**Background**
A maker of drives for industrial robots needs a servo motor with a pinion, for one wrist axis of a six-axis arm. It sells to the robot's builder and, as a spare, through service dealers whose fitters change the motor on site. Volume is 3,000 a year.

**Goals**
- Give 4 N m continuously at 3,000 rpm, 12 N m peak and 5,000 rpm top speed from a 400 V AC class drive, in still air at 40 °C, in any attitude.
- Hold at least 6 N m without current, with no more than 1 degree of play at the shaft. Release on 24 V DC, even hot and with the supply 10% low.
- Leave the works with its feedback zero set, so that a spare needs no adjustment in the controller.
- Let a fitter turn the shaft from the rear with an M4 threaded tool, to feel the backlash.
- Report an overheated winding.

**Constraints**
- Gearbox face: four M6 threads on a 100 mm circle round a 58 mm opening. The motor must shift 0.25 mm each way to set backlash. Gearbox oil must stay in at the face and at the shaft.
- Pinion: 15 teeth, normal module 1.5, pressure angle 20 degrees, left-handed 15 degree helix. The mating wheel is 14 mm wide, and its middle lies 34 mm in front of the mounting face.
- Behind that face: at most 260 mm long without leads, within a 100 mm square. Mass at most 6.5 kg.
- The robot's measuring board is made for a single-speed resolver fed 5 V at 4 kHz, through a nine-pin D-sub plug. Power, earth, temperature signal and brake supply share an eight-way plug of 4.2 mm pitch.
- The robot's connection box covers the motor's rear end. The robot's stop circuit cuts the phases and the brake supply together.

**Design reasoning**

**What the teeth do to the shaft**

The pitch circle is 22.5 / cos 15° = 23.3 mm. At 12 N m the teeth push with 12 / 0.01165 = 1,030 N tangentially, 388 N radially and 276 N along the shaft. The thrust reverses with the torque. At rated torque each is a third, so the thrust is 92 N. These forces act 34 mm in front of the mounting face, and they size the front end.

**Four newton metres inside a 100 mm square**

The square limits diameter, so torque must come from length. A stator 78 mm outside, 45 mm in the bore and 105 mm long works at 4 / (2π × 0.0225² × 0.105) = 12 kPa of shear at the air gap, moderate for a motor without a fan. An 80 mm stack would need 16 kPa, with more heat and less surface to shed it.

Twelve slots with eight poles would cog 24 times a turn. Ten poles give 60 smaller steps, so I take ten. Thirty magnets sit on the flats of a laminated core under a 0.3 mm glass-fibre band, with 0.5 mm of air outside it. At 5,000 rpm each 8.7 g magnet pulls outward with about 48 N, which is some 7 MPa in the band.

Each tooth carries 30 turns of 0.85 mm wire, with four coils in series per phase. At about 1.06 N m per ampere, rated torque takes 3.8 A. A phase holds some 30 m of wire, about 1.25 ohm hot, so copper loss is 3 × 3.8² × 1.25 = 54 W. The winding induces about 192 V at 3,000 rpm and so 320 V at 5,000, which fits a 400 V drive. Three thermistors in series, one on each phase, report overheating.

At 900,000 sheets a year for each of stator and rotor, the laminations are stamped. The insulators and the ring that carries the coil links are moulded in flame-retardant PBT.

**An extruded middle and two cast ends**

A one-piece cast body would need a deep drafted bore, then heavy machining. An extrusion gives the middle a constant section: an 87 mm cylinder with a flat rib above and below, whose corners hold the M4 housing screws. The ends carry the complicated shapes. The front shield is gravity die-cast in A356, and the rear housing is pressure die-cast in A380. Spigots align all three.

The frame is shrunk on the stator with 0.1 mm. Aluminium outgrows steel by 11 × 10⁻⁶ × 78 × 90 = 0.077 mm at 110 °C, so only a quarter of the fit remains. The stack is therefore also bonded and keyed.

**A bearing half inside the gearbox opening**

With the front bearing behind the flange, say 14 mm back, the teeth would overhang by 48 mm. Half inside the pilot, the overhang to the bearing's middle is 33.5 mm. With 204.6 mm between bearings, the front one carries 1.16 times the tooth load. It is a 6203. A 6003 has about two thirds of its load rating, hence under a third of its life.

The shaft's highest nominal bending stress is in the 16.5 mm grinding relief at this bearing's rear edge: about 37 N m over 441 mm³, or 84 MPa at peak. Smooth, tempered 42CrMo4 endures about 500 MPa of reversed bending. How much of that the groove's sharp corners take must be worked out, and fatigue there needs a test.

The front bearing is fixed. Between a cold and a hot motor, the body outgrows the shaft by about 0.2 mm over the bearing span, so the rear 6002 floats against three nested wave washers. Their 150 N exceeds the 92 N of rated thrust in a cold motor. At 150 / 1.7 = 88 N/mm, the heat's 0.2 mm and up to 0.2 mm of housing and shaft tolerance leave about 115 N. The rotor's weight, about 16 N, and up to 0.24 mm of bearing width tolerance, or 21 N, can bring that down to 78 N. That is less than the rated thrust, so each motor needs a shim behind its washers, chosen by measuring their room. The model still lacks it.

The pilot is 57 mm in the 58 mm opening, and the bolt holes are 6.6 mm, so the motor shifts 0.3 mm each way. A 2 mm O-ring in a 1.5 mm deep groove seals the face with 25% squeeze. A fluororubber lip seal closes the nose, which ends 5 mm short of the mating wheel.

**A pinion that comes off**

Teeth cut on the shaft would stop the 17 mm bearing from passing, since the pinion is 26.3 mm across. A separate pinion sits over a key on a 1:10 taper, and an M5 screw draws it on without play. With the thrust's moment included, bending at the stub's root is 13.6 N m over 172 mm³, or 79 MPa. A hardened and ground 1 mm fillet eases that corner.

The pinion is 16MnCr5, hobbed and case-hardened. Its bore is ground with the teeth held on their pitch line. The flanks are not ground, so some hardening distortion stays in them.

**Holding without current**

The brake sits between stator and rear bearing. Behind the bearing, its 41 mm would move the resolver from 17 to 58 mm of overhang, with a rotor gap of only 0.25 mm.

Six springs of 65 N press the armature on a disc with two linings: 2 × 0.4 × 390 N × 22.5 mm = 7.0 N m. The disc slides on a 26 mm square hub. Play is 0.08/10 at the square plus 0.08/29.5 at the armature's guides, together 0.6 degrees.

Three turned spacers, 12.2 mm long, set a 0.2 mm gap over the 6 mm disc and 6 mm armature. Their lengths, the disc's web and the armature can together move the gap by 0.05 mm, and the linings add to that, so each finished brake is checked with feelers.

**Zero is set from outside**

The resolver's stator is pinned and bonded in a round housing that turns in a recess at the rear. With the brake open and direct current holding the rotor, the housing is turned to zero and clamped by four screws. The clamp ring behind the resolver has a 10 mm bore, through which the tool reaches the shaft's M4 thread. The robot's connection box covers this end, so the bore can stay open.

**Getting the wires past the brake**

Phase and thermistor leads run through a 12 mm wide notch in the brake's rim. The brake's leads join them in the notch and the earth lead at its rear end, and all eight leave through an M12 gland that takes a pull on them. A wall in the plug parts the 400 V ways from the low-voltage ones, and the earth contact meets first. The six resolver wires leave by their own notch, away from the power leads.

**Building and servicing it**

The shaft receives its core, magnets, brake, rear bearing and resolver rotor first. It then stands between two centres while the front end, complete with stator, comes over it, so the magnets cannot snap against the bore. The press sleeve acts on the front bearing's inner ring. Circlip, seal and pinion follow, then the rear housing, wave washers and resolver.

Removing the rear housing exposes the brake gap to a feeler. A new friction disc costs more work: the resolver's rotor and the rear bearing must be pulled. I accept that for the short resolver overhang.

**Against the brief**

- 4 N m continuous at 40 °C, and 12 N m peak: to be tested for temperature, magnet strength and shaft fatigue.
- 5,000 rpm: met on induced voltage, 320 V; the torque left at that speed is to be tested.
- Holding 6 N m: met, 7.0 N m new and 6.9 N m with the gap worn to 0.3 mm, at friction 0.4.
- Play of 1 degree: met, 0.6.
- Release when hot at 21.6 V: to be tested. I estimate 470 N of pull against about 380 N of spring at the worn gap, a thin margin.
- Feedback zero, M4 tool access and overheating signal: met. The brake must be fed while the tool turns the shaft. The robot's stop circuit can't feed it without making the phases live too, and the motor could then start with the tool in the fitter's hand. So fitters need a separate mains adapter of 24 V DC and 1 A, enough for the brake's 0.75 A. It must take the place of the robot's lead on the eight-way plug, and have contacts only for the brake's two ways, so the phases stay dead. Neither it nor the sheet for each motor's box is in the model yet, so feeling the backlash stays open until both are added. The sheet must tell the fitter to lock the robot off, let its drive discharge and prop the wrist, as it could drop, before changing the leads over.
- Gearbox face: met, four 6.6 mm holes on a 100 mm circle and a 57 mm pilot.
- Shift of 0.25 mm: met, 0.3 mm.
- Oil sealing, in any attitude: to be tested.
- Pinion data, resolver type and both plugs: met. Mesh noise with unground flanks is to be tested.
- Length 260 mm: met, 232.7. Square of 100 mm: met, 90.
- Mass 6.5 kg: met by estimate, about 5.8 kg.

One more weakness remains. Peak thrust of 276 N overcomes the washers, so the shaft can then move by the front bearing's internal play. Before release, that play times tan 15° must be added to the backlash; if the sum is too much, the washers must press harder than the peak thrust.

design.py (build123d, millimetres) builds the pieces and their assembly, and ends with product, the parts list, where each made piece names the folder of its shop programs. Its other words: bodies: what moves as one, the first standing still; joins: how the copies of a body hold; joints: a tree, each at 0 in the pose drawn; after: joints that move first; stops: copies that meet at the end of a range; springs: their two ends; cables: drawn only; order: each copy with the way it comes from, and how far; show: about six seconds of the product at work; stands: false if it is held, hung or bolted down; mounted: what a wall, door or bench holds; beside: lies by the product; part_of: the larger machine; in_place: wound, tied or threaded where it sits; yearly: how many are made in a year; spec: the ratings, loads, sizes and flows of such a product; drives: what moves each axis; tolerances: datums, sizes and fits that matter, by piece. Part 1 of 3:

FILE: design.py
"""AC servo motor for a robot's wrist axis: 12 slots, 10 poles, spring brake, resolver and helical pinion.

Round pieces are built about their own z axis, which points from the pinion to the rear.
Sizes that end in _Z are stations along the shaft, from the flange's mounting face.
"""
import math

from build123d import *


AXIS_HEIGHT = 45
LEAD_IN = 0.5  # chamfer on seats, spigots and the shaft's seal track
EDGE_BREAK = 0.3  # chamfer on the two end pieces' cut edges that a hand or the O-ring meets; the frame's are tumbled
CAST_STOCK, SHIELD_STOCK = 0.5, 1.2  # on the machined faces of the pressure die castings, and of the gravity die casting
DRAFT_OUT, DRAFT_IN, DRAFT_BOSS = 0.75, 1.6, 3
M3_CLEAR, M4_CLEAR, M5_CLEAR = 3.4, 4.5, 5.5
PITCH = {3: 0.5, 4: 0.7, 5: 0.8}
GLUE_GAP = 0.03  # on the diameter of a bonded seat

# Body: a cylinder with a flat rib above and below, whose corners take the housing screws
BODY_D = 87
RIB_W, RIB_R, RIB_BLEND = 53, 4, 1.5
TIE_X, TIE_Y = RIB_W / 2 - RIB_R, BODY_D / 2 - RIB_R
TIE_POINTS = [(TIE_X, TIE_Y), (-TIE_X, TIE_Y), (-TIE_X, -TIE_Y), (TIE_X, -TIE_Y)]
TIE_THREAD, TIE_DRILLED = 12, 15
SPIGOT_D, SPIGOT_L, SPIGOT_PLAY, RECESS_L = 81, 1.8, 0.06, 2
FRONT_CAVITY_D, CAVITY_D = 77, 80  # of the two end pieces, at the mouth

# Front shield
FLANGE_W, FLANGE_T, FLANGE_R = 90, 9.5, 14
BOLT_CIRCLE, BOLT_HOLE = 100, 6.6  # for four M6 screws into the gearbox
SCALLOP_R = 8
TIE_CBORE_D, TIE_CBORE_L = 8, 6
FRONT_L = 26.5
PILOT_D, PILOT_L = 57, 9
NOSE_ROOT_D, NOSE_TIP_D, NOSE_L = 49, 40, 22
ORING_BORE, ORING_CORD = 66, 2
GROOVE_D, GROOVE_DEPTH = ORING_BORE + 2 * ORING_CORD - 1, 1.5  # face seal, squeezed by 25%; the outer wall grips the ring while the motor is fitted
GROOVE_W = 4.9  # wide enough for a cutter that reaches past the nose
SEAL_D, SEAL_W, SEAL_Z = 30, 7, -14.5  # rotary shaft seal 17 x 30 x 7, bore H8
SEAL_SHOULDER_D, SEAL_SHOULDER_T, BEARING_RELIEF_D = 26, 2.5, 34  # the shoulder's bore passes the circlip
FRONT_FLOOR_Z = 7  # leaves a web of about 5.5 behind the O-ring groove

# Bearings (bore, outside, width) and what holds them
FRONT_BEARING, FRONT_BEARING_Z, FRONT_BEARING_PRESS = (17, 40, 12), -6.5, 0.02  # 6203 C3, fixed: pressed into an N7 seat, and clamped
REAR_BEARING = (15, 32, 9)  # 6002, floating
PLATE_Z, PLATE_NIP = FRONT_BEARING_Z + FRONT_BEARING[2], 0.15  # the outer ring stands proud of the shield, so that the plate bears on it alone
PLATE_SEAT_Z = PLATE_Z - PLATE_NIP
PLATE_D, PLATE_T, PLATE_PLAY = 57, 3.42, 0.4
PLATE_SCREW_R, PLATE_THREAD, PLATE_DRILLED = 24, 8, 10
# Three nested wave washers preload the bearings with 150 N, and hold the pinion's rated thrust in a hot motor too
WAVE_WASHERS, WAVE_D, WAVE_BORE, WAVE_T = 3, 31.6, 26.4, 0.4  # each is 3 high when free
WAVE_H, WAVE_BITE, PRELOAD_TOLERANCE = 2.1, 0.1, 0.05  # the pack's room, how far it is drawn into both seats, and plus or minus on each length that sets it
CLIP_T, CLIP_GROOVE_D, CLIP_GROOVE_W = 1, 16.2, 1.1  # DIN 471, 17 x 1

# Stator frame and stator
FRAME_L = 141
STATOR_D, STATOR_BORE, STATOR_SHRINK = 78, 45, 0.1  # a quarter of the shrink fit is left at 110 C, so the stack is also bonded and keyed
STATOR_KEY, STATOR_KEY_TURN, KEY_PLAY = (3, 100, 1.5, 1.6), 270, 0.04  # side, length, depth in the stack and in the frame; it also clocks the leads
FRAME_SHOULDER_D = 76
STACK_Z, STACK_L, SHEET_T = 29, 105, 0.35
SHEETS = round(STACK_L / SHEET_T)
STACK_MIDDLE_Z, STACK_END_Z = STACK_Z + STACK_L / 2, STACK_Z + STACK_L
SLOTS, TOOTH_W, TIP_BACK, YOKE_FACE, MOUTH_W, SLOT_R, YOKE_R = 12, 6.4, 24, 34.5, 2.8, 0.5, 12
SLOT_PITCH = 360 / SLOTS
PEG_R, PEG_HOLE, PEG_D, PEG_L = 36, 2, 1.7, 3
LINER_T, LINER_LIP = 0.25, 22.9  # the liner's lips go on down the slot's mouth to this radius, over the tooth tips
WEDGE_T, WEDGE_LAP, SEPARATOR_END = 0.35, 1.2, 35  # the wedge laps the liner on both sides; its doubled web parts the slot's two coils
INSULATOR_D, INSULATOR_BORE, INSULATOR_T, INSULATOR_RIM = 74.6, 45.4, 2.5, 1.6
CROWN_W, CROWN_H, POST_W, POST_T = 4.2, 1, 8, 1.1
# A coil side has 30.5 mm2 for 30 turns of 0.85 wire (0.93 over the enamel), and leaves a lane for the winding needle
COIL_IN, COIL_OUT, NEEDLE_LANE, COIL_END, COIL_BEND = TIP_BACK + 0.7, YOKE_FACE - 0.5, 2.2, 5, 1.3
COIL_SEAT = STACK_L / 2 + INSULATOR_T + CROWN_H
COIL_END_Z = STACK_MIDDLE_Z + COIL_SEAT + COIL_END
INSULATOR_H = INSULATOR_T + CROWN_H + COIL_END + 1.5

# Connection ring on the rear insulator: each phase's links lie in a track of their own
# Track radius, teeth from the lead to the star point (tooth 12 is tooth 0), and the angle of the lead's terminal.
# Winding sense: U 10+ 9- 4- 3+, V 11+ 0- 5- 6+, W 8- 7+ 2+ 1-. With the magnets' rows facing north and south in turn: 1.06 N m an ampere, 192 V at 3000 rpm.
# The phase order U, V, W turns the shaft clockwise, seen from the pinion (IEC 60034-8).
PHASES = {"W": (25.7, (8, 7, 2, 1), 313), "V": (28, (11, 12, 17, 18), 325), "U": (30.3, (10, 9, 4, 3), 305)}
STAR_R, STAR_TEETH = 33.4, (1, 3, 6)
CONNECTION_Z, CONNECTION_BORE, CONNECTION_T, CONNECTION_FLOOR = STACK_END_Z + INSULATOR_H, 46, 3, 1.2
TRACK_W, COIL_TAIL, WINDOW_REACH = 1.3, 2.5, 5  # a coil's ends rise, and its window ends, so far to each side of the tooth's middle
RIM_NOTCH_W, RIM_NOTCH_DEPTH, RIM_LUG_W, RIM_LUG_L = 4, 2.5, 3.8, 2
SPLICE_D, SPLICE_BORE, SPLICE_L = 3, 2.2, 6
THERMISTOR, THERMISTOR_R, THERMISTOR_TEETH = (2.4, 5, 2.5), 33.3, (8, 9, 11)  # one on each phase
SENSOR_TRACK_R, SENSOR_TRACK_W = 34, 2.4

# Rotor
POLES, AIR_GAP, BAND_T = 10, 0.5, 0.3
MAGNET_D = STATOR_BORE - 2 * (AIR_GAP + BAND_T)
MAGNET_W, MAGNET_SEAT, MAGNET_PLAY, MAGNETS_A_ROW = 10, 18.2, 0.2, 3
MAGNET_L = STACK_L / MAGNETS_A_ROW
CORE_D, CORE_BORE = 39.6, 22
TONGUE_W, TONGUE_TIP, CORE_KEYWAY_W, CORE_KEYWAY_FLOOR = 4.9, 9.4, 5, 9.3  # each sheet's tongue keys it to the shaft, under a north pole
CORE_HOLE_D, CORE_HOLE_R = 3, 14.5
RING_D, RING_T, RING_SHRINK = 42, 4, 0.06  # the brass balance rings stay tight on a hot shaft
RING_BORE = CORE_BORE - GLUE_GAP - RING_SHRINK

# Pinion: left-handed helical teeth. The shop has no gear grinder, so the flanks are hobbed, hardened and tumbled bright
MODULE, TEETH, HELIX, PRESSURE_ANGLE, BACKLASH = 1.5, 15, -15, 20, 0.08
PITCH_D = MODULE * TEETH / math.cos(math.radians(HELIX))
PINION_D = PITCH_D + 2 * MODULE
PINION_Z, PINION_FACE, PINION_L, PINION_HUB_D, TOOTH_CHAMFER = -41, 14, 17.5, 17, 0.8
PINION_BORE, PINION_TAPER, PINION_PRESS, PINION_MOUTH = 12, 1 / 10, 0.015, 0.8  # at the hub's end; its own screw draws it 0.15 up the taper
STUB_END_Z, STUB_FILLET = PINION_Z + PINION_L + 0.5, 1  # hardened and ground: 80 MPa of bending at peak torque, a safety of 1.8 against fatigue
PINION_KEY, PINION_KEY_Z = (3, 10, 1.8, 1.4), -32  # DIN 6885: side, length, depth in shaft and in hub
PINION_KEY_D = PINION_BORE - PINION_TAPER * (PINION_Z + PINION_L - PINION_KEY_Z)
END_WASHER_D, END_WASHER_T, END_WASHER_SPIGOT, END_WASHER_PLAY = 17, 2, 1.5, 0.1
COUNTERSINK, SUNK = {4: 9, 5: 11.2}, 0.02  # ISO 10642, and how far a head lies under the face

# Rear housing
REAR_Z, REAR_L = FRONT_L + FRAME_L, 45
EAR_T, REAR_RIB_W, LEDGE_Y, COLLAR_STEP = 3.5, 36, 35, 0.5  # behind the ears' collar the round flanks step in
REAR_WALL, REAR_FLOOR = 3, 40.5
BRAKE_SEAT, HUB_D, HUB_PLAY, HUB_PILOT = 33, 40, 0.04, 2
BOSS_D, BOSS_RIB_T, CLAMP_BOSS_H, EARTH_BOSS_H = 9, 3, 3.5, 1.5  # the earth boss is spot-faced and kept free of paint
CLAMP_SCREW_R, CLAMP_SCREW_TURN = 26, 22
EARTH_R, EARTH_TURN, LUG_TURN, LUG_T, LUG_L, LUG_TUBE = 30.5, 48, -40, 1.6, 14, 4.2
LEAD_R, LEAD_TURN, SLEEVE_D = 32, 315, 6.5
GLAND_THREAD, GLAND_PITCH, GLAND_THREAD_L, GLAND_FLATS, GLAND_H = 12, 1.5, 6, 14, 19  # cable gland M12 x 1.5, which takes a pull on the leads
GLAND_HEX_H, GLAND_NECK, GLAND_NECK_H, GLAND_SEAL_D, GLAND_SEAL_H = 4.6, 11.6, 12.5, 9.1, 17.7

# Brake, with its lead notch on its own x axis
# The springs press with 390 N, and with linings of friction 0.4 hold 7 N m; the shut brake has 0.6 degrees of play.
# The coil pulls 850 N when hot, and 470 N when hot at 21.6 V over a gap worn to 0.3.
BRAKE_D, BRAKE_L, BRAKE_BORE, BRAKE_GAP = 68, 26, 22, 0.2
BRAKE_Z = REAR_Z + BRAKE_SEAT - BRAKE_L
BRAKE_SCREW_R, BRAKE_THREAD, BRAKE_DRILLED = 29.5, 10, 13
SPACER_TURN, SPRING_TURN, MOUNT_TURN = 60, 30, 45
DOWEL, DOWEL_TURN, DOWEL_DRILLED = (4, 12), 180, 7  # ISO 2338, half in the brake's back: it finds the screw holes as the housing goes on
POLE_D, WINDOW_D, WINDOW_L, POTTING = 36, 50, 18, 0.15
NOTCH_ROOT, NOTCH_W, NOTCH_R, LEAD_SLOT_W, LEAD_SLOT_L = 27.5, 12, 3.5, 5, 9
BRAKE_PLATE_D, ARMATURE_T, FIXED_PLATE_T = 72, 6, 3.2
DISC_D, DISC_WEB, DISC_BOSS_L, LINING_BORE, LINING_PLAY = 51, 2.9, 5, 39, 0.2
LINING_T, LINING_R = 1.55, (LINING_BORE + DISC_D) / 4  # thickness over its cured adhesive film, and mean radius
GAP_TURNED, GAP_GROUND = 0.02, 0.01  # plus or minus, on the turned and the ground lengths that set the brake's gap
DISC_T = DISC_WEB + 2 * LINING_T
ARMATURE_Z = BRAKE_Z - BRAKE_GAP - ARMATURE_T
DISC_Z = ARMATURE_Z - DISC_T
FIXED_PLATE_Z = DISC_Z - FIXED_PLATE_T
GUIDE_D, SPACER_PLAY = 7, 0.08  # the armature's reamed holes, which slide on the spacers
SPACER_D, SPACER_BORE, SPACER_L = GUIDE_D - SPACER_PLAY, 4.3, BRAKE_Z - DISC_Z
SPRINGS, POCKET_D, POCKET_L = 6, 6.6, 13
SPRING_D, SPRING_WIRE, SPRING_COILS, SPRING_FREE, SPRING_FITTED = 6.3, 1.1, 7, 17.5, POCKET_L + BRAKE_GAP  # 65 N each
SQUARE, SQUARE_PLAY, SQUARE_R, SQUARE_L, SQUARE_LEAD = 26, 0.08, 3, 10, 0.8
BRAKE_HUB_L, BRAKE_HUB_D, BRAKE_HUB_BORE, BRAKE_HUB_CLEAR = 16, 33, 18, 0.8
BRAKE_HUB_Z = ARMATURE_Z - BRAKE_HUB_CLEAR - BRAKE_HUB_L
BRAKE_HUB_PRESS, BRAKE_HUB_SEAT_L = 0.03, 10  # in a reamed bore; the key has entered before the fit grips
BRAKE_KEY = (6, 14, 3.5, 2.8)  # DIN 6885

# Resolver and its housing, the bare boss at the rear
BOSS_OUT_D, BOSS_L, BOSS_DRAFT, BOSS_FLANGE_D, BOSS_FLANGE_T = 42.4, 22, 1.1, 46, 2
BOSS_RECESS_L = 1.8  # less than the flange, so that the clamp screws really press on it
BOSS_Z = REAR_Z + REAR_L - BOSS_RECESS_L
BOSS_PLAY, BOSS_FLOOR, BOSS_HOLE = 0.04, 2.5, 26
WIRE_NOTCH_W, WIRE_NOTCH_AT = 7, 14.5
RESOLVER_D, RESOLVER_L, RESOLVER_GAP_D, RESOLVER_BORE = 37, 16, 20.5, 9.52  # size 15
RESOLVER_Z = BOSS_Z + BOSS_FLOOR
CLAMP_THREAD, CLAMP_PITCH, CLAMP_RELIEF_D, CLAMP_RELIEF_W, CLAMP_THREAD_L = 38, 0.75, 38.3, 2, 3
CLAMP_L = BOSS_L - BOSS_FLOOR - RESOLVER_L
CLAMP_BORE, CLAMP_RECESS_D, CLAMP_RECESS_L, CLAMP_PIN_R, CLAMP_PIN_D = 10, 33, 1.5, 12, 3
TOLERANCE_RING_D, TOLERANCE_RING_W, TOLERANCE_RING_Z = 8.5, 6, RESOLVER_Z + 2.5
RESOLVER_KEY, RESOLVER_KEY_Z = (2, 6, 1.2, 1), RESOLVER_Z + 12.5  # DIN 6885, in line with the core's keyway
RESOLVER_PIN, RESOLVER_PIN_R, RESOLVER_PIN_TURN, RESOLVER_RIM = (2, 4), 17.2, 270, 2  # ISO 2338, in a slot of the stator's rim
REAR_BEARING_Z = BOSS_Z - WAVE_H - REAR_BEARING[2]

# Shaft: diameter and rear end of each step behind the seal
SHAFT_Z = PINION_Z + 2
K5, SLIP, TRACK_UNDER, SHAFT_EDGE = 0.01, 0.02, 0.05, 0.3
SHAFT_STEPS = [
    (FRONT_BEARING[0] - TRACK_UNDER, FRONT_BEARING_Z - CLIP_GROOVE_W / 2),  # seal track, which the bearing passes without scoring it
    (FRONT_BEARING[0] + K5, FRONT_BEARING_Z + FRONT_BEARING[2]),
    (23, STACK_Z - RING_T - 4),
    (27, STACK_Z - RING_T),  # collar
    (CORE_BORE - GLUE_GAP, BRAKE_HUB_Z),
    (BRAKE_HUB_BORE + BRAKE_HUB_PRESS, BRAKE_HUB_Z + BRAKE_HUB_SEAT_L),
    (BRAKE_HUB_BORE - 0.2, REAR_BEARING_Z),  # its flat end is 17.2 across, as the 6002 asks
    (REAR_BEARING[0] + K5, BOSS_Z - 1),
    (12, RESOLVER_Z),
    (RESOLVER_BORE - SLIP, RESOLVER_Z + RESOLVER_L + 1),
]
SHAFT_END_Z = SHAFT_STEPS[-1][1]
RELIEF_W, RELIEF_DEPTH = 1.3, 0.25
SHAFT_GROOVES = [  # floor diameter, front flank, width
    (CLIP_GROOVE_D, FRONT_BEARING_Z - CLIP_GROOVE_W, CLIP_GROOVE_W),
    (FRONT_BEARING[0] - 2 * RELIEF_DEPTH, SHAFT_STEPS[1][1] - RELIEF_W, RELIEF_W),
    (CORE_BORE - 2 * RELIEF_DEPTH, SHAFT_STEPS[3][1], RELIEF_W),
    (BRAKE_HUB_BORE - 2 * RELIEF_DEPTH, BRAKE_HUB_Z, RELIEF_W),
    (REAR_BEARING[0] - 2 * RELIEF_DEPTH, REAR_BEARING_Z, RELIEF_W),
    (RESOLVER_BORE - 2 * RELIEF_DEPTH, RESOLVER_Z, RELIEF_W),
    (TOLERANCE_RING_D, TOLERANCE_RING_Z, TOLERANCE_RING_W),
]
BRAKE_KEY_Z = BRAKE_HUB_Z + BRAKE_HUB_L - BRAKE_KEY[1] / 2
CORE_KEYWAY_Z = (STACK_Z - CORE_KEYWAY_W / 2, BRAKE_HUB_Z + CORE_KEYWAY_W / 2)  # open to the rear
SHAFT_KEYWAYS = {  # width, length, radius of the floor, middle
    "pinion": (*PINION_KEY[:2], PINION_KEY_D / 2 - PINION_KEY[2], PINION_KEY_Z),
    "rotor core": (CORE_KEYWAY_W, CORE_KEYWAY_Z[1] - CORE_KEYWAY_Z[0], CORE_KEYWAY_FLOOR, sum(CORE_KEYWAY_Z) / 2),
    "brake hub": (*BRAKE_KEY[:2], BRAKE_HUB_BORE / 2 - BRAKE_KEY[2], BRAKE_KEY_Z),
    "resolver": (*RESOLVER_KEY[:2], RESOLVER_BORE / 2 - RESOLVER_KEY[2], RESOLVER_KEY_Z),
}
PINION_SCREW, TOOL_SCREW, SHAFT_THREAD, SHAFT_DRILLED, CENTRE_D = 5, 4, 10, 13, 6  # threads in the two ends; the rear one takes the backlash tool

PLUG_W, PLUG_T, PLUG_L, PLUG_HOOD_L, PLUG_PITCH = 20, 13, 27, 12, 4.2
PLUG_PARTITION, EARTH_WAY, EARTH_LEADS_BY = 1, 4, 1.5  # a wall parts the 400 V ways from the low-voltage ones, and earth makes first
PLUG_WAYS = [((k - 1.5) * PLUG_PITCH, side * PLUG_PITCH / 2) for k in range(4) for side in (-1, 1)]
PLUG_PLACE = Location((256.5, 18, 43), (-21, -11, 26))
DSUB_FLANGE, DSUB_HOLES, DSUB_SHELL, DSUB_BACK = (30.8, 12.5, 0.8), 25, (17, 8.4, 6), (19.3, 10.8, 4)  # DE-9
DSUB_BODY_L = 8
DSUB_WAYS = [(k * 2.77 + shift, y) for shift, y in ((0, 1.42), (1.385, -1.42)) for k in (-1, 0, 1)]
DSUB_PLACE = Location((254, -8, 83.5), (151, -35, -57))

# Labels (length along the motor, width) and the loose parts of the kit
LABEL_T, LABEL_R = 0.15, 2
CODE_LABEL, CODE_LABEL_X = (28, 43), 41.5
RATING_LABEL, RATING_LABEL_X = (21, 32), 95
BOSS_LABEL, BOSS_LABEL_Z, BOSS_LABEL_TURN = (13, 22), 218, 200
HEAT_LABEL, HEAT_BACKING, HEAT_LABEL_AT = (30, 57), (40, 70), (1.5, -93.5)
SHOCK_LABEL, SHOCK_LABEL_AT = (21, 20), (38.5, -87)
LABEL_TURN = 1
ORING_AT = (-61, -75)

UP = (Align.CENTER, Align.CENTER, Align.MIN)
DOWN = (Align.CENTER, Align.CENTER, Align.MAX)
OUTWARD = (Align.MIN, Align.CENTER)


def polar(radius, angle):
    return radius * math.cos(math.radians(angle)), radius * math.sin(math.radians(angle))


def circle_of(radius, count, first=0):
    return [polar(radius, first + k * 360 / count) for k in range(count)]


def lean(height, angle):
    return height * math.tan(math.radians(angle))


def turn_of(length, radius):
    """The angle that a length takes up round a circle."""
    return math.degrees(length / radius)


def half_section(*corners):
    """Sketch through (radius, z) corners, to revolve about z."""
    with BuildSketch(Plane.XZ) as section:
        with BuildLine():
            Polyline(*corners, close=True)
        make_face()
    return section.sketch


def ring_section(bore, outside, length, edge=LEAD_IN):
    r, big = bore / 2, outside / 2
    return half_section((r + edge, 0), (big - edge, 0), (big, edge), (big, length - edge), (big - edge, length), (r + edge, length), (r, length - edge), (r, edge))


def circles(builder, radius):
    return builder.edges().filter_by(GeomType.CIRCLE).filter_by(lambda edge: abs(edge.radius - radius) < 0.01)


def face_at(builder, z):
    """The widest flat face at that station."""
    return max(builder.faces().filter_by(Plane.XY).filter_by_position(Axis.Z, z - 0.01, z + 0.01), key=lambda face: face.outer_wire().length)


def drilled_hole(d, depth):
    """Blind, from z = 0 downward, with the drill's point."""
    with BuildPart() as hole:
        revolve(half_section((0, 0), (d / 2, 0), (d / 2, -depth), (0, -depth - lean(d / 2, 31))), Axis.Z)
    return hole.part


def tapped_hole(size, thread, drilled):
    """Blind, from z = 0 downward, with the drill's point."""
    core = (size - PITCH[size]) / 2
    with BuildPart() as hole:
        revolve(half_section((0, 0), (size / 2, 0), (size / 2, -thread), (core, -thread), (core, -drilled), (0, -drilled - lean(core, 31))), Axis.Z)
    return hole.part


def body_section(z=0, inset=0):
    radius, side = BODY_D / 2 - inset, RIB_W / 2 - inset
    with BuildSketch() as section:
        Circle(radius)
        Rectangle(2 * BODY_D, 2 * TIE_Y, mode=Mode.INTERSECT)
        RectangleRounded(2 * side, 2 * radius, RIB_R - inset)
        fillet([v for v in section.vertices() if abs(math.hypot(v.X, v.Y) - radius) < 0.01 and abs(abs(v.X) - side) < 0.01], RIB_BLEND)
    return section.sketch.moved(Pos(0, 0, z))


def drafted_body(start, end, draft):
    with BuildPart() as body:
        loft([body_section(start), body_section(end, lean(end - start, draft))], ruled=True)
    return body.part


# ---------------------------------------------------------------- housing

def front_casting():
    stock, seat = SHIELD_STOCK, FRONT_BEARING[1] / 2 - SHIELD_STOCK
    mouth, shoulder, root = FRONT_L + stock, SEAL_Z + SEAL_SHOULDER_T, PILOT_D / 2 + stock + lean(PILOT_L, DRAFT_IN)
    with BuildPart() as casting:
        with BuildSketch(Plane.XY.offset(-stock)):
            RectangleRounded(FLANGE_W, FLANGE_W, FLANGE_R)
        extrude(amount=FLANGE_T + stock, taper=2 * DRAFT_OUT)
        fillet(casting.edges().group_by(Axis.Z)[-1], 0.8)
        add(drafted_body(FLANGE_T, mouth, DRAFT_IN))
        with BuildSketch(Plane.XY.offset(FLANGE_T)):  # room for a socket on the mounting screws
            with PolarLocations(BOLT_CIRCLE / 2, 4, 45):
                Circle(SCALLOP_R)
        extrude(amount=mouth - FLANGE_T, taper=-DRAFT_IN, mode=Mode.SUBTRACT)
        revolve(half_section((0, -stock), (root, -stock), (PILOT_D / 2 + stock, -PILOT_L), (NOSE_ROOT_D / 2, -PILOT_L),
                             (NOSE_TIP_D / 2, -NOSE_L), (NOSE_TIP_D / 2 - stock, -NOSE_L - stock), (0, -NOSE_L - stock)), Axis.Z)
        floor = FRONT_CAVITY_D / 2 - lean(mouth - FRONT_FLOOR_Z, DRAFT_BOSS)
        revolve(half_section((0, mouth), (FRONT_CAVITY_D / 2, mouth), (floor, FRONT_FLOOR_Z), (seat + 0.2, FRONT_FLOOR_Z), (seat - 0.3, FRONT_BEARING_Z + stock),
                             (BEARING_RELIEF_D / 2, FRONT_BEARING_Z + stock), (BEARING_RELIEF_D / 2 - 0.3, shoulder), (SEAL_SHOULDER_D / 2 + 0.2, shoulder),
                             (SEAL_SHOULDER_D / 2, SEAL_Z - stock), (SEAL_D / 2 - stock - 0.2, SEAL_Z - stock), (SEAL_D / 2 - stock + 0.2, -NOSE_L - stock),
                             (0, -NOSE_L - stock)), Axis.Z, mode=Mode.SUBTRACT)
        for corner, radius in ((floor, 2), (BEARING_RELIEF_D / 2 - 0.3, 1.5), (root, 1.5), (NOSE_ROOT_D / 2, 1.5)):
            fillet(circles(casting, corner), radius)
    return casting.part


FRONT_SEAL_BORE = [(SEAL_D / 2 + LEAD_IN, -NOSE_L), (SEAL_D / 2, -NOSE_L + 2 * LEAD_IN), (SEAL_D / 2, SEAL_Z)]
FRONT_PILOT = [(PILOT_D / 2 - LEAD_IN, -PILOT_L), (PILOT_D / 2, -PILOT_L + LEAD_IN), (PILOT_D / 2, 0)]
FRONT_RECESS = [(SPIGOT_D / 2 + 0.3, FRONT_L), (SPIGOT_D / 2, FRONT_L - 0.3), (SPIGOT_D / 2, FRONT_L - RECESS_L)]
PLATE_RECESS_R, FRONT_SEAT_R = (PLATE_D + PLATE_PLAY) / 2, (FRONT_BEARING[1] - FRONT_BEARING_PRESS) / 2
FRONT_SEATS = [(PLATE_RECESS_R + LEAD_IN, FRONT_FLOOR_Z), (PLATE_RECESS_R, FRONT_FLOOR_Z - LEAD_IN), (PLATE_RECESS_R, PLATE_SEAT_Z),
               (FRONT_SEAT_R + LEAD_IN, PLATE_SEAT_Z), (FRONT_SEAT_R, PLATE_SEAT_Z - LEAD_IN), (FRONT_SEAT_R, FRONT_BEARING_Z)]


def make_front_shield():
    with BuildPart() as shield:
        add(front_casting())
        split(bisect_by=Plane.XY.offset(FRONT_L), keep=Keep.BOTTOM)
        split(bisect_by=Plane.XY.offset(-NOSE_L), keep=Keep.TOP)
        revolve(half_section(*FRONT_PILOT, (FLANGE_W, 0), (FLANGE_W, -PILOT_L)), Axis.Z, mode=Mode.SUBTRACT)
        revolve(half_section((0, -NOSE_L), *FRONT_SEAL_BORE, (0, SEAL_Z)), Axis.Z, mode=Mode.SUBTRACT)
        revolve(half_section((0, FRONT_L), *FRONT_RECESS, (0, FRONT_L - RECESS_L)), Axis.Z, mode=Mode.SUBTRACT)
        revolve(half_section((0, FRONT_FLOOR_Z), *FRONT_SEATS, (0, FRONT_BEARING_Z)), Axis.Z, mode=Mode.SUBTRACT)
        with BuildSketch():  # O-ring groove
            Circle(GROOVE_D / 2)
            Circle(GROOVE_D / 2 - GROOVE_W, mode=Mode.SUBTRACT)
        extrude(amount=GROOVE_DEPTH, mode=Mode.SUBTRACT)
        with Locations(Plane.XY.reverse()):
            with PolarLocations(BOLT_CIRCLE / 2, 4, 45):
                Hole(BOLT_HOLE / 2, FLANGE_T)
            with Locations(*TIE_POINTS):
                CounterBoreHole(M4_CLEAR / 2, TIE_CBORE_D / 2, TIE_CBORE_L, FRONT_L)
        with Locations((0, 0, PLATE_SEAT_Z)), PolarLocations(PLATE_SCREW_R, 3, 90):
            add(tapped_hole(3, PLATE_THREAD, PLATE_DRILLED), mode=Mode.SUBTRACT)
        groove_lip = circles(shield, GROOVE_D / 2 - GROOVE_W).sort_by(Axis.Z)[0]
        chamfer([*face_at(shield, 0).edges(), groove_lip], EDGE_BREAK)
        chamfer(circles(shield, BOLT_HOLE / 2).group_by(Axis.Z)[-1], EDGE_BREAK)
        for z in (-NOSE_L, FRONT_L):
            chamfer(face_at(shield, z).outer_wire().edges(), EDGE_BREAK)
    return shield.part


def make_stator_frame():
    spigot, end, seat = (SPIGOT_D - SPIGOT_PLAY) / 2, FRAME_L + SPIGOT_L, STACK_Z - FRONT_L
    with BuildPart() as frame:
        extrude(body_section(), amount=FRAME_L)
        with Locations((0, 0, FRAME_L / 2)):
            Cylinder(spigot, FRAME_L + 2 * SPIGOT_L)
        chamfer(frame.edges().group_by(Axis.Z)[0] + frame.edges().group_by(Axis.Z)[-1], 0.3)
        revolve(half_section((0, -SPIGOT_L), (FRAME_SHOULDER_D / 2, -SPIGOT_L), (FRAME_SHOULDER_D / 2, seat), (STATOR_D / 2, seat), (STATOR_D / 2, end - LEAD_IN),
                             (STATOR_D / 2 + LEAD_IN, end), (0, end)), Axis.Z, mode=Mode.SUBTRACT)
        with Locations(Plane.XY.reverse(), Plane.XY.offset(FRAME_L)), Locations(*TIE_POINTS):
            add(tapped_hole(4, TIE_THREAD, TIE_DRILLED), mode=Mode.SUBTRACT)
        with BuildSketch(Plane.XY.offset(-SPIGOT_L)):  # keyway for the stator
            Rectangle(STATOR_D / 2 + STATOR_KEY[3], STATOR_KEY[0] + KEY_PLAY, rotation=STATOR_KEY_TURN, align=OUTWARD)
        extrude(amount=end + SPIGOT_L, mode=Mode.SUBTRACT)
    return frame.part


def rear_section(z):
    """Behind the ears: narrower ribs, with a ledge on each side for the screws' heads, and all edges blended."""
    inset = lean(z + CAST_STOCK, DRAFT_OUT)
    with BuildSketch() as section:
        Circle(BODY_D / 2 - COLLAR_STEP - inset)
        Rectangle(2 * BODY_D, 2 * (LEDGE_Y - inset), mode=Mode.INTERSECT)
        Rectangle(REAR_RIB_W - 2 * inset, BODY_D - 2 * inset)
        fillet([v for v in section.vertices() if abs(v.Y) > 1], RIB_BLEND)
    return section.sketch.moved(Pos(0, 0, z))


def ledge_backs(z):
    """The four corners that the wall behind the ledges takes from the cavity."""
    with BuildSketch(Plane.XY.offset(z)) as corners:
        with GridLocations(REAR_RIB_W + 20, 2 * LEDGE_Y + 20, 2, 2):
            RectangleRounded(20 + 2 * REAR_WALL, 20 + 2 * REAR_WALL, RIB_BLEND + REAR_WALL)
    return corners.sketch


def rear_cavity():
    with BuildPart() as cavity:
        with BuildSketch(Plane.XY.offset(-CAST_STOCK)):
            Circle(CAVITY_D / 2)
        extrude(amount=REAR_FLOOR + CAST_STOCK, taper=DRAFT_IN)
        fillet(cavity.edges().group_by(Axis.Z)[-1], 1)
        extrude(ledge_backs(RECESS_L - CAST_STOCK), amount=REAR_FLOOR, taper=-DRAFT_IN, mode=Mode.SUBTRACT)
    return cavity.part


BRAKE_MOUNTS = circle_of(BRAKE_SCREW_R, 4, LEAD_TURN + MOUNT_TURN)
CLAMP_SCREWS = circle_of(CLAMP_SCREW_R, 4, CLAMP_SCREW_TURN)
EARTH_POINT, LEAD_POINT, DOWEL_POINT = polar(EARTH_R, EARTH_TURN), polar(LEAD_R, LEAD_TURN), polar(BRAKE_SCREW_R, LEAD_TURN + DOWEL_TURN)


def cored_leads():
    """Tapered pins in the die, which take the heat out of the screw bosses."""
    with BuildPart() as pins:
        for points, d, depth in ((BRAKE_MOUNTS, 4.2, 11), (CLAMP_SCREWS, 3.1, 7.5)):
            with Locations((0, 0, REAR_L + CAST_STOCK)), Locations(*points):
                Cone(d / 2 - lean(depth, 2), d / 2, depth, align=DOWN)
    return pins.part


def rear_casting():
    stock, floor, hub_top = CAST_STOCK, Plane.XY.offset(REAR_FLOOR), BRAKE_SEAT - HUB_PILOT - CAST_STOCK
    with BuildPart() as casting:
        add(drafted_body(-stock, EAR_T, DRAFT_OUT))
        loft([rear_section(EAR_T), rear_section(REAR_L + stock)], ruled=True)
        add(rear_cavity(), mode=Mode.SUBTRACT)
        with BuildSketch(Plane.XY.offset(hub_top)):  # bearing hub
            Circle(HUB_D / 2 + stock)
        extrude(amount=REAR_FLOOR - hub_top, taper=-DRAFT_BOSS)
        fillet(circles(casting, HUB_D / 2 + stock + lean(REAR_FLOOR - hub_top, DRAFT_BOSS)), 1)
        with BuildSketch(floor), Locations(*BRAKE_MOUNTS, DOWEL_POINT):
            Circle(BOSS_D / 2)
        extrude(amount=REAR_FLOOR - BRAKE_SEAT + stock, dir=(0, 0, -1), taper=DRAFT_BOSS)
        with BuildSketch(floor), PolarLocations((HUB_D / 2 + BRAKE_SCREW_R - 2) / 2, 4, LEAD_TURN + MOUNT_TURN):
            Rectangle(BRAKE_SCREW_R - HUB_D / 2 + 2, BOSS_RIB_T)
        extrude(amount=REAR_FLOOR - BRAKE_SEAT - 2, dir=(0, 0, -1), taper=DRAFT_BOSS)
        with BuildSketch(floor), PolarLocations(CLAMP_SCREW_R - 2.5, 4, CLAMP_SCREW_TURN):
            SlotCenterToCenter(5, BOSS_D - 1)
        extrude(amount=CLAMP_BOSS_H, dir=(0, 0, -1), taper=DRAFT_BOSS)
        with BuildSketch(floor), Locations(EARTH_POINT):
            Circle(BOSS_D / 2)
        extrude(amount=EARTH_BOSS_H + stock, dir=(0, 0, -1), taper=DRAFT_BOSS)
        bore, recess = REAR_BEARING[1] / 2 - stock, BOSS_FLANGE_D / 2 - stock
        step, back = REAR_L - BOSS_RECESS_L + stock, REAR_L + stock
        revolve(half_section((0, hub_top), (bore + 0.2, hub_top), (bore - 0.4, step), (recess - 0.1, step), (recess + 0.1, back), (0, back)), Axis.Z, mode=Mode.SUBTRACT)
        add(cored_leads(), mode=Mode.SUBTRACT)
    return casting.part


def make_rear_housing():
    bore, hub, hub_top, step = REAR_BEARING[1] / 2, (HUB_D - HUB_PLAY) / 2, BRAKE_SEAT - HUB_PILOT, REAR_L - BOSS_RECESS_L
    with BuildPart() as housing:
        add(rear_casting())
        split(bisect_by=Plane.XY, keep=Keep.TOP)
        split(bisect_by=Plane.XY.offset(REAR_L), keep=Keep.BOTTOM)
        revolve(half_section((0, 0), (SPIGOT_D / 2 + 0.3, 0), (SPIGOT_D / 2, 0.3), (SPIGOT_D / 2, RECESS_L), (0, RECESS_L)), Axis.Z, mode=Mode.SUBTRACT)
        revolve(half_section((0, hub_top - 1), (BRAKE_D / 2 + 0.2, hub_top - 1), (BRAKE_D / 2 + 0.2, BRAKE_SEAT), (hub, BRAKE_SEAT), (hub, hub_top),
                             (bore + LEAD_IN, hub_top), (bore, hub_top + LEAD_IN), (bore, step - LEAD_IN), (bore + LEAD_IN, step), (BOSS_FLANGE_D / 2, step),
                             (BOSS_FLANGE_D / 2, REAR_L - 0.3), (BOSS_FLANGE_D / 2 + 0.3, REAR_L), (0, REAR_L)), Axis.Z, mode=Mode.SUBTRACT)
        with Locations((*EARTH_POINT, REAR_FLOOR - EARTH_BOSS_H)):  # spot face for the earth lug
            Cylinder(BOSS_D / 2, 2 * CAST_STOCK, align=DOWN, mode=Mode.SUBTRACT)
        with Locations((*DOWEL_POINT, BRAKE_SEAT)), Locations(Plane.XY.reverse()):
            add(drilled_hole(M4_CLEAR, DOWEL_DRILLED), mode=Mode.SUBTRACT)
        with Locations((0, 0, EAR_T)), Locations(*TIE_POINTS):
            Hole(M4_CLEAR / 2, EAR_T)
        with Locations((0, 0, REAR_L)):
            with Locations(*BRAKE_MOUNTS):
                Hole(M4_CLEAR / 2, REAR_L - BRAKE_SEAT)
            with Locations(*CLAMP_SCREWS, EARTH_POINT):
                Hole(4 / 2, REAR_L - BRAKE_SEAT)
            with Locations(LEAD_POINT):
                Hole(GLAND_THREAD / 2, REAR_L - REAR_FLOOR + 0.1)
        for z in (0, REAR_L):
            chamfer(face_at(housing, z).outer_wire().edges(), EDGE_BREAK)
    return housing.part


def resolver_casting():
    stock, seat, flange = CAST_STOCK, RESOLVER_D / 2 - CAST_STOCK, BOSS_FLANGE_D / 2 + CAST_STOCK
    top = BOSS_L + stock
    with BuildPart() as casting:
        revolve(half_section((BOSS_HOLE / 2 - stock - 0.2, -stock), (flange + 0.1, -stock), (flange, BOSS_FLANGE_T), (BOSS_OUT_D / 2, BOSS_FLANGE_T),
                             (BOSS_OUT_D / 2 - lean(top - BOSS_FLANGE_T, BOSS_DRAFT), top), (seat + 0.25, top), (seat - 0.5, BOSS_FLOOR + stock),
                             (BOSS_HOLE / 2 - stock + 0.1, BOSS_FLOOR + stock)), Axis.Z)
        fillet(circles(casting, seat - 0.5), 0.8)
    return casting.part


CLAMP_RELIEF_AT = BOSS_L - CLAMP_THREAD_L - CLAMP_RELIEF_W


def make_resolver_housing():
    flange, seat, thread, relief = (BOSS_FLANGE_D - BOSS_PLAY) / 2, (RESOLVER_D + GLUE_GAP) / 2, CLAMP_THREAD / 2, CLAMP_RELIEF_D / 2
    with BuildPart() as housing:
        add(resolver_casting())
        revolve(half_section((0, 0), (flange - 0.3, 0), (flange, 0.3), (flange, BOSS_L), (0, BOSS_L)), Axis.Z, mode=Mode.INTERSECT)
        revolve(half_section((0, 0), (BOSS_HOLE / 2, 0), (BOSS_HOLE / 2, BOSS_FLOOR), (seat, BOSS_FLOOR), (seat, CLAMP_RELIEF_AT), (relief, CLAMP_RELIEF_AT),
                             (relief, BOSS_L - CLAMP_THREAD_L), (thread, BOSS_L - CLAMP_THREAD_L), (thread, BOSS_L), (0, BOSS_L)), Axis.Z, mode=Mode.SUBTRACT)
        with BuildSketch(Plane.XZ):  # notch for the resolver's wires
            with Locations((0, WIRE_NOTCH_AT + 5)):
                SlotCenterToCenter(10, WIRE_NOTCH_W, rotation=90)
        extrude(amount=-BOSS_FLANGE_D / 2, mode=Mode.SUBTRACT)
        with Locations((*polar(RESOLVER_PIN_R, RESOLVER_PIN_TURN), BOSS_FLOOR)):
            Hole(RESOLVER_PIN[0] / 2, BOSS_FLOOR)
    return housing.part


def make_clamp_ring():
    with BuildPart() as ring:
        revolve(ring_section(CLAMP_BORE, CLAMP_THREAD, CLAMP_L), Axis.Z)
        Cylinder(CLAMP_RECESS_D / 2, CLAMP_RECESS_L, align=UP, mode=Mode.SUBTRACT)
        with Locations((0, 0, CLAMP_L)), PolarLocations(CLAMP_PIN_R, 2):
            Hole(CLAMP_PIN_D / 2)
    return ring.part


def make_bearing_plate():
    with BuildPart() as plate:
        with BuildSketch():
            Circle(PLATE_D / 2)
            Circle(BEARING_RELIEF_D / 2, mode=Mode.SUBTRACT)
            with PolarLocations(PLATE_SCREW_R, 3, 90):
                Circle(M3_CLEAR / 2, mode=Mode.SUBTRACT)
        extrude(amount=PLATE_T)
    return plate.part


# ---------------------------------------------------------------- stator

def beside_tooth(along, across):
    """A point of the slot that lies on +x, from its place along and across the tooth on its -y side."""
    cos, sin = polar(1, SLOT_PITCH / 2)
    return along * cos + across * sin, across * cos - along * sin


def mid_slot(along):
    return along / math.cos(math.radians(SLOT_PITCH / 2)), 0


def slot_corners(inset=0):
    """Corners of the slot that lies on +x, between two parallel-sided teeth, anticlockwise from its mouth."""
    (x0, y0), (x1, y1) = [beside_tooth(along, TOOTH_W / 2 + inset) for along in (TIP_BACK + inset, YOKE_FACE - inset)]
    return [mid_slot(TIP_BACK + inset), (x0, y0), (x1, y1), mid_slot(YOKE_FACE - inset), (x1, -y1), (x0, -y0)]


def slot_sketch(inset=0):
    with BuildSketch() as slot:
        Polygon(*slot_corners(inset), align=None)
        fillet([v for v in slot.vertices() if abs(v.Y) > 1], SLOT_R - inset)
        fillet(slot.vertices().sort_by(Axis.X)[-1], YOKE_R - inset)
        with Locations((TIP_BACK, 0)):
            Rectangle(6, MOUTH_W - 2 * inset)
    return slot.sketch


def make_stator_lamination():
    slot = slot_sketch()
    with BuildPart() as sheet:
        with BuildSketch():
            Circle((STATOR_D + STATOR_SHRINK) / 2)
            Circle(STATOR_BORE / 2, mode=Mode.SUBTRACT)
            with PolarLocations(0, SLOTS, SLOT_PITCH / 2):
                add(slot, mode=Mode.SUBTRACT)
            with PolarLocations(PEG_R, 3, 90):
                Circle(PEG_HOLE / 2, mode=Mode.SUBTRACT)
            with PolarLocations(STATOR_D / 2 - STATOR_KEY[2], 3, STATOR_KEY_TURN):
                Rectangle(STATOR_KEY[0], STATOR_KEY[0] + KEY_PLAY, align=OUTWARD, mode=Mode.SUBTRACT)
        extrude(amount=SHEET_T)
    return sheet.part


def make_end_insulator():
    slot, top, rim = slot_sketch(), Plane.XY.offset(INSULATOR_T), INSULATOR_D / 2
    wall = INSULATOR_H - INSULATOR_T
    with BuildPart() as insulator:
        with BuildSketch():
            Circle(rim)
            Circle(INSULATOR_BORE / 2, mode=Mode.SUBTRACT)
            with PolarLocations(0, SLOTS, SLOT_PITCH / 2):
                add(slot, mode=Mode.SUBTRACT)
        extrude(amount=INSULATOR_T)
        revolve(half_section((rim - INSULATOR_RIM, INSULATOR_T), (rim, INSULATOR_T), (rim - lean(wall, 1), INSULATOR_H),
                             (rim - INSULATOR_RIM + lean(wall, 1), INSULATOR_H)), Axis.Z)
        with BuildSketch(Plane.XY.offset(INSULATOR_H - RIM_NOTCH_DEPTH)), PolarLocations(rim, 3, SLOT_PITCH / 2):  # notches for the connection ring's lugs
            Rectangle(3 * INSULATOR_RIM, RIM_NOTCH_W)
        extrude(amount=RIM_NOTCH_DEPTH, taper=-DRAFT_IN, mode=Mode.SUBTRACT)
        with BuildSketch(top), PolarLocations(TIP_BACK - POST_T / 2 - 0.05, SLOTS):  # posts keep the turns out of the bore
            Rectangle(POST_T, POST_W)
        extrude(amount=wall, taper=DRAFT_OUT)
        with BuildSketch(top), PolarLocations((TIP_BACK + YOKE_FACE) / 2, SLOTS):  # crowns, over which the wire bends
            Rectangle(YOKE_FACE - TIP_BACK + 0.8, CROWN_W)
        extrude(amount=CROWN_H, taper=DRAFT_BOSS)
        with PolarLocations(PEG_R, 3, 90):
            Cylinder(PEG_D / 2, PEG_L, align=DOWN)
        chamfer(insulator.edges().group_by(Axis.Z)[0], 0.3)
    return insulator.part


def make_slot_liner():
    outer, inner = slot_sketch(), slot_sketch(LINER_T)
    with BuildPart() as liner:
        with BuildSketch():
            add(outer)
            add(inner, mode=Mode.SUBTRACT)
            Rectangle(LINER_LIP, 2 * MOUTH_W, align=OUTWARD, mode=Mode.SUBTRACT)
        extrude(amount=STACK_L / 2 + INSULATOR_T, both=True)
    return liner.part


def make_slot_wedge():
    """Shuts the slot's mouth and parts its two coils, out to the ends of their end turns"""
    under, over, edge = TIP_BACK + LINER_T, TIP_BACK + LINER_T + WEDGE_T, lean(TIP_BACK, SLOT_PITCH / 2) - MOUTH_W / 2 - WEDGE_LAP
    with BuildPart() as wedge:
        with BuildSketch():
            Polygon(mid_slot(under), beside_tooth(under, edge), beside_tooth(over, edge), mid_slot(over), align=None)
            mirror(about=Plane.XZ)
            with Locations(mid_slot(under)):
                Rectangle(SEPARATOR_END - mid_slot(under)[0], 2 * WEDGE_T, align=OUTWARD)
        extrude(amount=COIL_SEAT + COIL_END, both=True)
    return wedge.part


def make_coil():
    """The turns on the tooth that lies on +x"""
    with BuildPart() as coil:
        for radius in (COIL_IN, COIL_OUT):
            width = 2 * lean(radius, SLOT_PITCH / 2) - NEEDLE_LANE / math.cos(math.radians(SLOT_PITCH / 2))
            with BuildSketch(Plane.YZ.offset(radius)):
                RectangleRounded(width, 2 * (COIL_SEAT + COIL_END), COIL_BEND + (width - TOOTH_W) / 2 - 1)
        loft()
        with BuildSketch(Plane.YZ):
            RectangleRounded(TOOTH_W + 2 * LINER_T, 2 * COIL_SEAT, COIL_BEND - 0.3)
        extrude(amount=YOKE_FACE, mode=Mode.SUBTRACT)
    return coil.part


SPLICE_POINTS = [*[polar(radius, turn) for radius, _, turn in PHASES.values()], polar(STAR_R, STAR_TEETH[1] * SLOT_PITCH)]


def track_sketch(radius, width, turns, beyond=0):
    """A curved slot that covers these angles, and a length beyond them at each end."""
    first, last = min(turns) - turn_of(beyond, radius), max(turns) + turn_of(beyond, radius)
    with BuildSketch() as track:
        with BuildLine() as middle:
            CenterArc((0, 0), radius, first, last - first)
        SlotArc(middle.edge(), width)
    return track.sketch


def make_connection_ring():
    rim = INSULATOR_D / 2
    tracks = [*[(radius, teeth, [turn]) for radius, teeth, turn in PHASES.values()], (STAR_R, STAR_TEETH, [])]
    with BuildPart() as ring:
        Cylinder(rim, CONNECTION_T, align=UP)
        Hole(CONNECTION_BORE / 2)
        with BuildSketch(Plane.XY.offset(CONNECTION_FLOOR)):  # tracks for the wires, and pockets for their splices
            for radius, teeth, terminal in tracks:
                add(track_sketch(radius, TRACK_W, [*[tooth * SLOT_PITCH for tooth in teeth], *terminal]))
            add(track_sketch(SENSOR_TRACK_R, SENSOR_TRACK_W, [tooth * SLOT_PITCH for tooth in THERMISTOR_TEETH]))
            with Locations(*SPLICE_POINTS):
                Circle((SPLICE_D + 0.1) / 2)
        extrude(amount=CONNECTION_T, mode=Mode.SUBTRACT)
        with BuildSketch():  # windows over the coils' ends and the thermistors
            for radius, teeth, _ in tracks:
                for tooth in teeth:
                    add(track_sketch(radius, TRACK_W, [tooth * SLOT_PITCH], WINDOW_REACH))
            for tooth in THERMISTOR_TEETH:
                add(track_sketch(THERMISTOR_R + 0.4, THERMISTOR[0] + 1, [tooth * SLOT_PITCH], WINDOW_REACH - 1))
        extrude(amount=CONNECTION_T, mode=Mode.SUBTRACT)
        with BuildSketch(), PolarLocations(rim - INSULATOR_RIM / 2 - 0.1, 3, SLOT_PITCH / 2):  # lugs
            Rectangle(INSULATOR_RIM - 0.2, RIM_LUG_W)
        extrude(amount=-RIM_LUG_L)
    return ring.part


def make_splice():
    with BuildPart() as splice:
        Cylinder(SPLICE_D / 2, SPLICE_L, align=UP)
        Hole(SPLICE_BORE / 2)
    return splice.part


def make_thermistor():
    with BuildPart() as sensor:
        Box(*THERMISTOR, align=UP)
        fillet(sensor.edges().group_by(Axis.Z)[-1], 0.6)
    return sensor.part


# ---------------------------------------------------------------- rotor

def taper(z, press=0):
    """(radius, z) on the pinion's seat."""
    return (PINION_BORE + press - PINION_TAPER * (PINION_Z + PINION_L - z)) / 2, z


STUB_OUTLINE = [(taper(SHAFT_Z, PINION_PRESS)[0] - SHAFT_EDGE, SHAFT_Z), taper(SHAFT_Z + SHAFT_EDGE, PINION_PRESS), taper(STUB_END_Z, PINION_PRESS)]


def shaft_outline():
    """(radius, z) from the stub's shoulder to the rear, with a lead-in on each step; the first is the seal's."""
    corners, start = [], STUB_END_Z
    for k, (d, end) in enumerate(SHAFT_STEPS):
        r, lead = d / 2, SHAFT_EDGE if k else LEAD_IN
        before, after = (SHAFT_STEPS[n][0] if 0 <= n < len(SHAFT_STEPS) else 0 for n in (k - 1, k + 1))
        corners += [(r - lead, start), (r, start + lead)] if before < d - 2 * lead else [(r, start)]
        corners += [(r, end - SHAFT_EDGE), (max(r - SHAFT_EDGE, after / 2), end)] if after < d - 2 * TRACK_UNDER else [(r, end)]
        start = end
    return list(dict.fromkeys(corners))

def make_shaft():
    with BuildPart() as shaft:
        revolve(half_section((0, SHAFT_Z), *STUB_OUTLINE, *shaft_outline(), (0, SHAFT_END_Z)), Axis.Z)
        fillet([edge for edge in circles(shaft, STUB_OUTLINE[-1][0]) if edge.arc_center.Z < 0], STUB_FILLET)
        for floor, start, width in SHAFT_GROOVES:
            revolve(half_section((floor / 2, start), (20, start), (20, start + width), (floor / 2, start + width)), Axis.Z, mode=Mode.SUBTRACT)
        for width, length, floor, middle in SHAFT_KEYWAYS.values():
            with BuildSketch(Plane.YZ.offset(floor)), Locations((0, middle)):
                SlotOverall(length, width, rotation=90)
            extrude(amount=width, mode=Mode.SUBTRACT)
        for end, size in ((Plane.XY.offset(SHAFT_Z).reverse(), PINION_SCREW), (Plane.XY.offset(SHAFT_END_Z), TOOL_SCREW)):
            with Locations(end):
                add(tapped_hole(size, SHAFT_THREAD, SHAFT_DRILLED), mode=Mode.SUBTRACT)
                Cone(0, CENTRE_D / 2, lean(CENTRE_D / 2, 60), align=DOWN, mode=Mode.SUBTRACT)  # centre for turning and grinding
    return shaft.part


def make_rotor_lamination():
    with BuildPart() as sheet:
        with BuildSketch():
            Circle(CORE_D / 2)
            Circle(CORE_BORE / 2, mode=Mode.SUBTRACT)
            with Locations((TONGUE_TIP, 0)):
                Rectangle(CORE_BORE / 2 - TONGUE_TIP + 1, TONGUE_W, align=OUTWARD)
            with PolarLocations(MAGNET_SEAT, POLES):
                Rectangle(5, MAGNET_W + MAGNET_PLAY, align=OUTWARD, mode=Mode.SUBTRACT)
            with PolarLocations(CORE_HOLE_R, POLES):
                Circle(CORE_HOLE_D / 2, mode=Mode.SUBTRACT)
        extrude(amount=SHEET_T)
    return sheet.part


def make_magnet():
    with BuildPart() as magnet:
        with BuildSketch():
            Circle(MAGNET_D / 2)
            with Locations((MAGNET_SEAT, 0)):
                Rectangle(5, MAGNET_W, align=OUTWARD, mode=Mode.INTERSECT)
        extrude(amount=MAGNET_L)
        chamfer(magnet.edges().filter_by(Axis.Z).group_by(Axis.X)[0], 0.3)
    return magnet.part


def make_magnet_band():
    with BuildPart() as band:
        Cylinder(MAGNET_D / 2 + BAND_T, STACK_L, align=UP)
        Cylinder(MAGNET_D / 2, STACK_L, align=UP, mode=Mode.SUBTRACT)
    return band.part


def make_balance_ring():
    with BuildPart() as ring:
        revolve(ring_section(RING_BORE, RING_D, RING_T), Axis.Z)
    return ring.part


def tooth_outline():
    """The pinion's involute teeth, square to the axis, with one tooth on +x."""
    slant = math.cos(math.radians(HELIX))
    angle = math.atan(math.tan(math.radians(PRESSURE_ANGLE)) / slant)
    base, root, tip = PITCH_D / 2 * math.cos(angle), PITCH_D / 2 - 1.25 * MODULE, PINION_D / 2 + 0.1
    at_base = math.pi / (2 * TEETH) - BACKLASH / PITCH_D + math.tan(angle) - angle
    radii = [base + (tip - base) * (k / 5) ** 1.5 for k in range(6)]
    flank = [(r, math.degrees(at_base - math.tan(math.acos(base / r)) + math.acos(base / r))) for r in radii]
    foot, pitch = flank[0][1], 360 / TEETH
    with BuildSketch() as teeth:
        with BuildLine():
            for turn in [k * pitch for k in range(TEETH)]:
                for side in (-1, 1):
                    Line(polar(root, turn + side * foot), polar(base, turn + side * foot))
                    Spline([polar(r, turn + side * a) for r, a in flank])
                Line(polar(tip, turn - flank[-1][1]), polar(tip, turn + flank[-1][1]))
                ThreePointArc(polar(root, turn + foot), polar(root, turn + pitch / 2), polar(root, turn + pitch - foot))
        make_face()
    return teeth.sketch


PINION_OUTLINE = [(PINION_D / 2 - TOOTH_CHAMFER, 0), (PINION_D / 2, TOOTH_CHAMFER), (PINION_D / 2, PINION_FACE - TOOTH_CHAMFER), (PINION_D / 2 - TOOTH_CHAMFER, PINION_FACE),
                  (PINION_HUB_D / 2, PINION_FACE), (PINION_HUB_D / 2, PINION_L - 0.3), (PINION_HUB_D / 2 - 0.3, PINION_L)]


def pinion_bore():
    """(radius, z) in the pinion, from the hub's end, where the chamfer clears the shaft's fillet."""
    (large, _), (small, _) = taper(PINION_Z + PINION_L - PINION_MOUTH), taper(PINION_Z + LEAD_IN)
    return [(large + PINION_MOUTH, PINION_L), (large, PINION_L - PINION_MOUTH), (small, LEAD_IN), (small + LEAD_IN, 0)]


def make_pinion():
    twist = math.degrees(lean(PINION_L, HELIX) / (PITCH_D / 2))
    first = tooth_outline().face().rotate(Axis.Z, -twist * PINION_FACE / PINION_L / 2)
    with BuildPart() as pinion:
        add(Solid.extrude_linear_with_rotation(first, (0, 0, 0), (0, 0, PINION_L), twist))
        revolve(half_section(*PINION_OUTLINE, *pinion_bore()), Axis.Z, mode=Mode.INTERSECT)
        with BuildSketch():
            Rectangle(PINION_KEY_D / 2 + PINION_KEY[3], PINION_KEY[0] + KEY_PLAY, align=OUTWARD)
        extrude(amount=PINION_L, mode=Mode.SUBTRACT)
    return pinion.part


END_SPIGOT_R, END_WASHER_L = taper(PINION_Z)[0] - END_WASHER_PLAY / 2, END_WASHER_T + END_WASHER_SPIGOT
END_WASHER_OUTLINE = [(END_WASHER_D / 2 - 0.3, 0), (END_WASHER_D / 2, 0.3), (END_WASHER_D / 2, END_WASHER_T), (END_SPIGOT_R, END_WASHER_T),
                      (END_SPIGOT_R, END_WASHER_L - 0.3), (END_SPIGOT_R - 0.3, END_WASHER_L)]


def make_pinion_washer():
    with BuildPart() as washer:
        revolve(half_section((0, 0), *END_WASHER_OUTLINE, (0, END_WASHER_L)), Axis.Z)
        with Locations(Plane.XY.reverse()):
            CounterSinkHole(M5_CLEAR / 2, COUNTERSINK[PINION_SCREW] / 2, counter_sink_angle=90)
    return washer.part


# ---------------------------------------------------------------- brake

def lead_notch():
    with BuildSketch() as notch:
        with Locations((NOTCH_ROOT, 0)):
            RectangleRounded(20, NOTCH_W, NOTCH_R, align=OUTWARD)
    return notch.sketch


def make_brake_body():
    with BuildPart() as body:
        revolve(ring_section(BRAKE_BORE, BRAKE_D, BRAKE_L), Axis.Z)
        revolve(half_section((0, BRAKE_L), (HUB_D / 2 + LEAD_IN, BRAKE_L), (HUB_D / 2, BRAKE_L - LEAD_IN), (HUB_D / 2, BRAKE_L - HUB_PILOT - 0.3),
                             (0, BRAKE_L - HUB_PILOT - 0.3)), Axis.Z, mode=Mode.SUBTRACT)
        with BuildSketch():  # coil window
            Circle(WINDOW_D / 2)
            Circle(POLE_D / 2, mode=Mode.SUBTRACT)
        extrude(amount=WINDOW_L, mode=Mode.SUBTRACT)
        extrude(lead_notch(), amount=BRAKE_L, mode=Mode.SUBTRACT)
        with BuildSketch(), Locations((WINDOW_D / 2 - 2, 0)):
            Rectangle(8, LEAD_SLOT_W, align=OUTWARD)
        extrude(amount=LEAD_SLOT_L, mode=Mode.SUBTRACT)
        with Locations(Plane.XY.reverse()):
            with PolarLocations(BRAKE_SCREW_R, SPRINGS, SPRING_TURN):
                Hole(POCKET_D / 2, POCKET_L)
        with PolarLocations(BRAKE_SCREW_R, 3, SPACER_TURN), Locations(Plane.XY.reverse()):
            add(tapped_hole(4, BRAKE_THREAD, BRAKE_DRILLED), mode=Mode.SUBTRACT)
        with Locations((0, 0, BRAKE_L)), PolarLocations(BRAKE_SCREW_R, 4, MOUNT_TURN):
            add(tapped_hole(4, BRAKE_THREAD, BRAKE_DRILLED), mode=Mode.SUBTRACT)
        with Locations((*polar(BRAKE_SCREW_R, DOWEL_TURN), BRAKE_L)):
            add(drilled_hole(DOWEL[0], DOWEL_DRILLED), mode=Mode.SUBTRACT)
    return body.part


def make_brake_coil():
    with BuildPart() as coil:
        revolve(ring_section(POLE_D + 2 * POTTING, WINDOW_D - 2 * POTTING, WINDOW_L - 1), Axis.Z)
    return coil.part


def brake_plate_sketch(bore):
    """Armature and fixed plate, as they are cut."""
    notch = lead_notch()
    with BuildSketch() as plate:
        Circle(BRAKE_PLATE_D / 2)
        add(notch, mode=Mode.SUBTRACT)
        fillet([v for v in plate.vertices() if math.hypot(v.X, v.Y) > BRAKE_PLATE_D / 2 - 0.01], 1)
        Circle(bore / 2, mode=Mode.SUBTRACT)
    return plate.sketch


def make_armature():
    with BuildPart() as armature:
        extrude(brake_plate_sketch(BRAKE_BORE), amount=ARMATURE_T)
        with PolarLocations(BRAKE_SCREW_R, 3, SPACER_TURN):
            Hole(GUIDE_D / 2)
    return armature.part


def make_fixed_plate():
    with BuildPart() as plate:
        extrude(brake_plate_sketch(POLE_D), amount=FIXED_PLATE_T)
        with PolarLocations(BRAKE_SCREW_R, 3, SPACER_TURN), Locations(Plane.XY.reverse()):
            CounterSinkHole(M4_CLEAR / 2, COUNTERSINK[4] / 2, counter_sink_angle=90)
    return plate.part
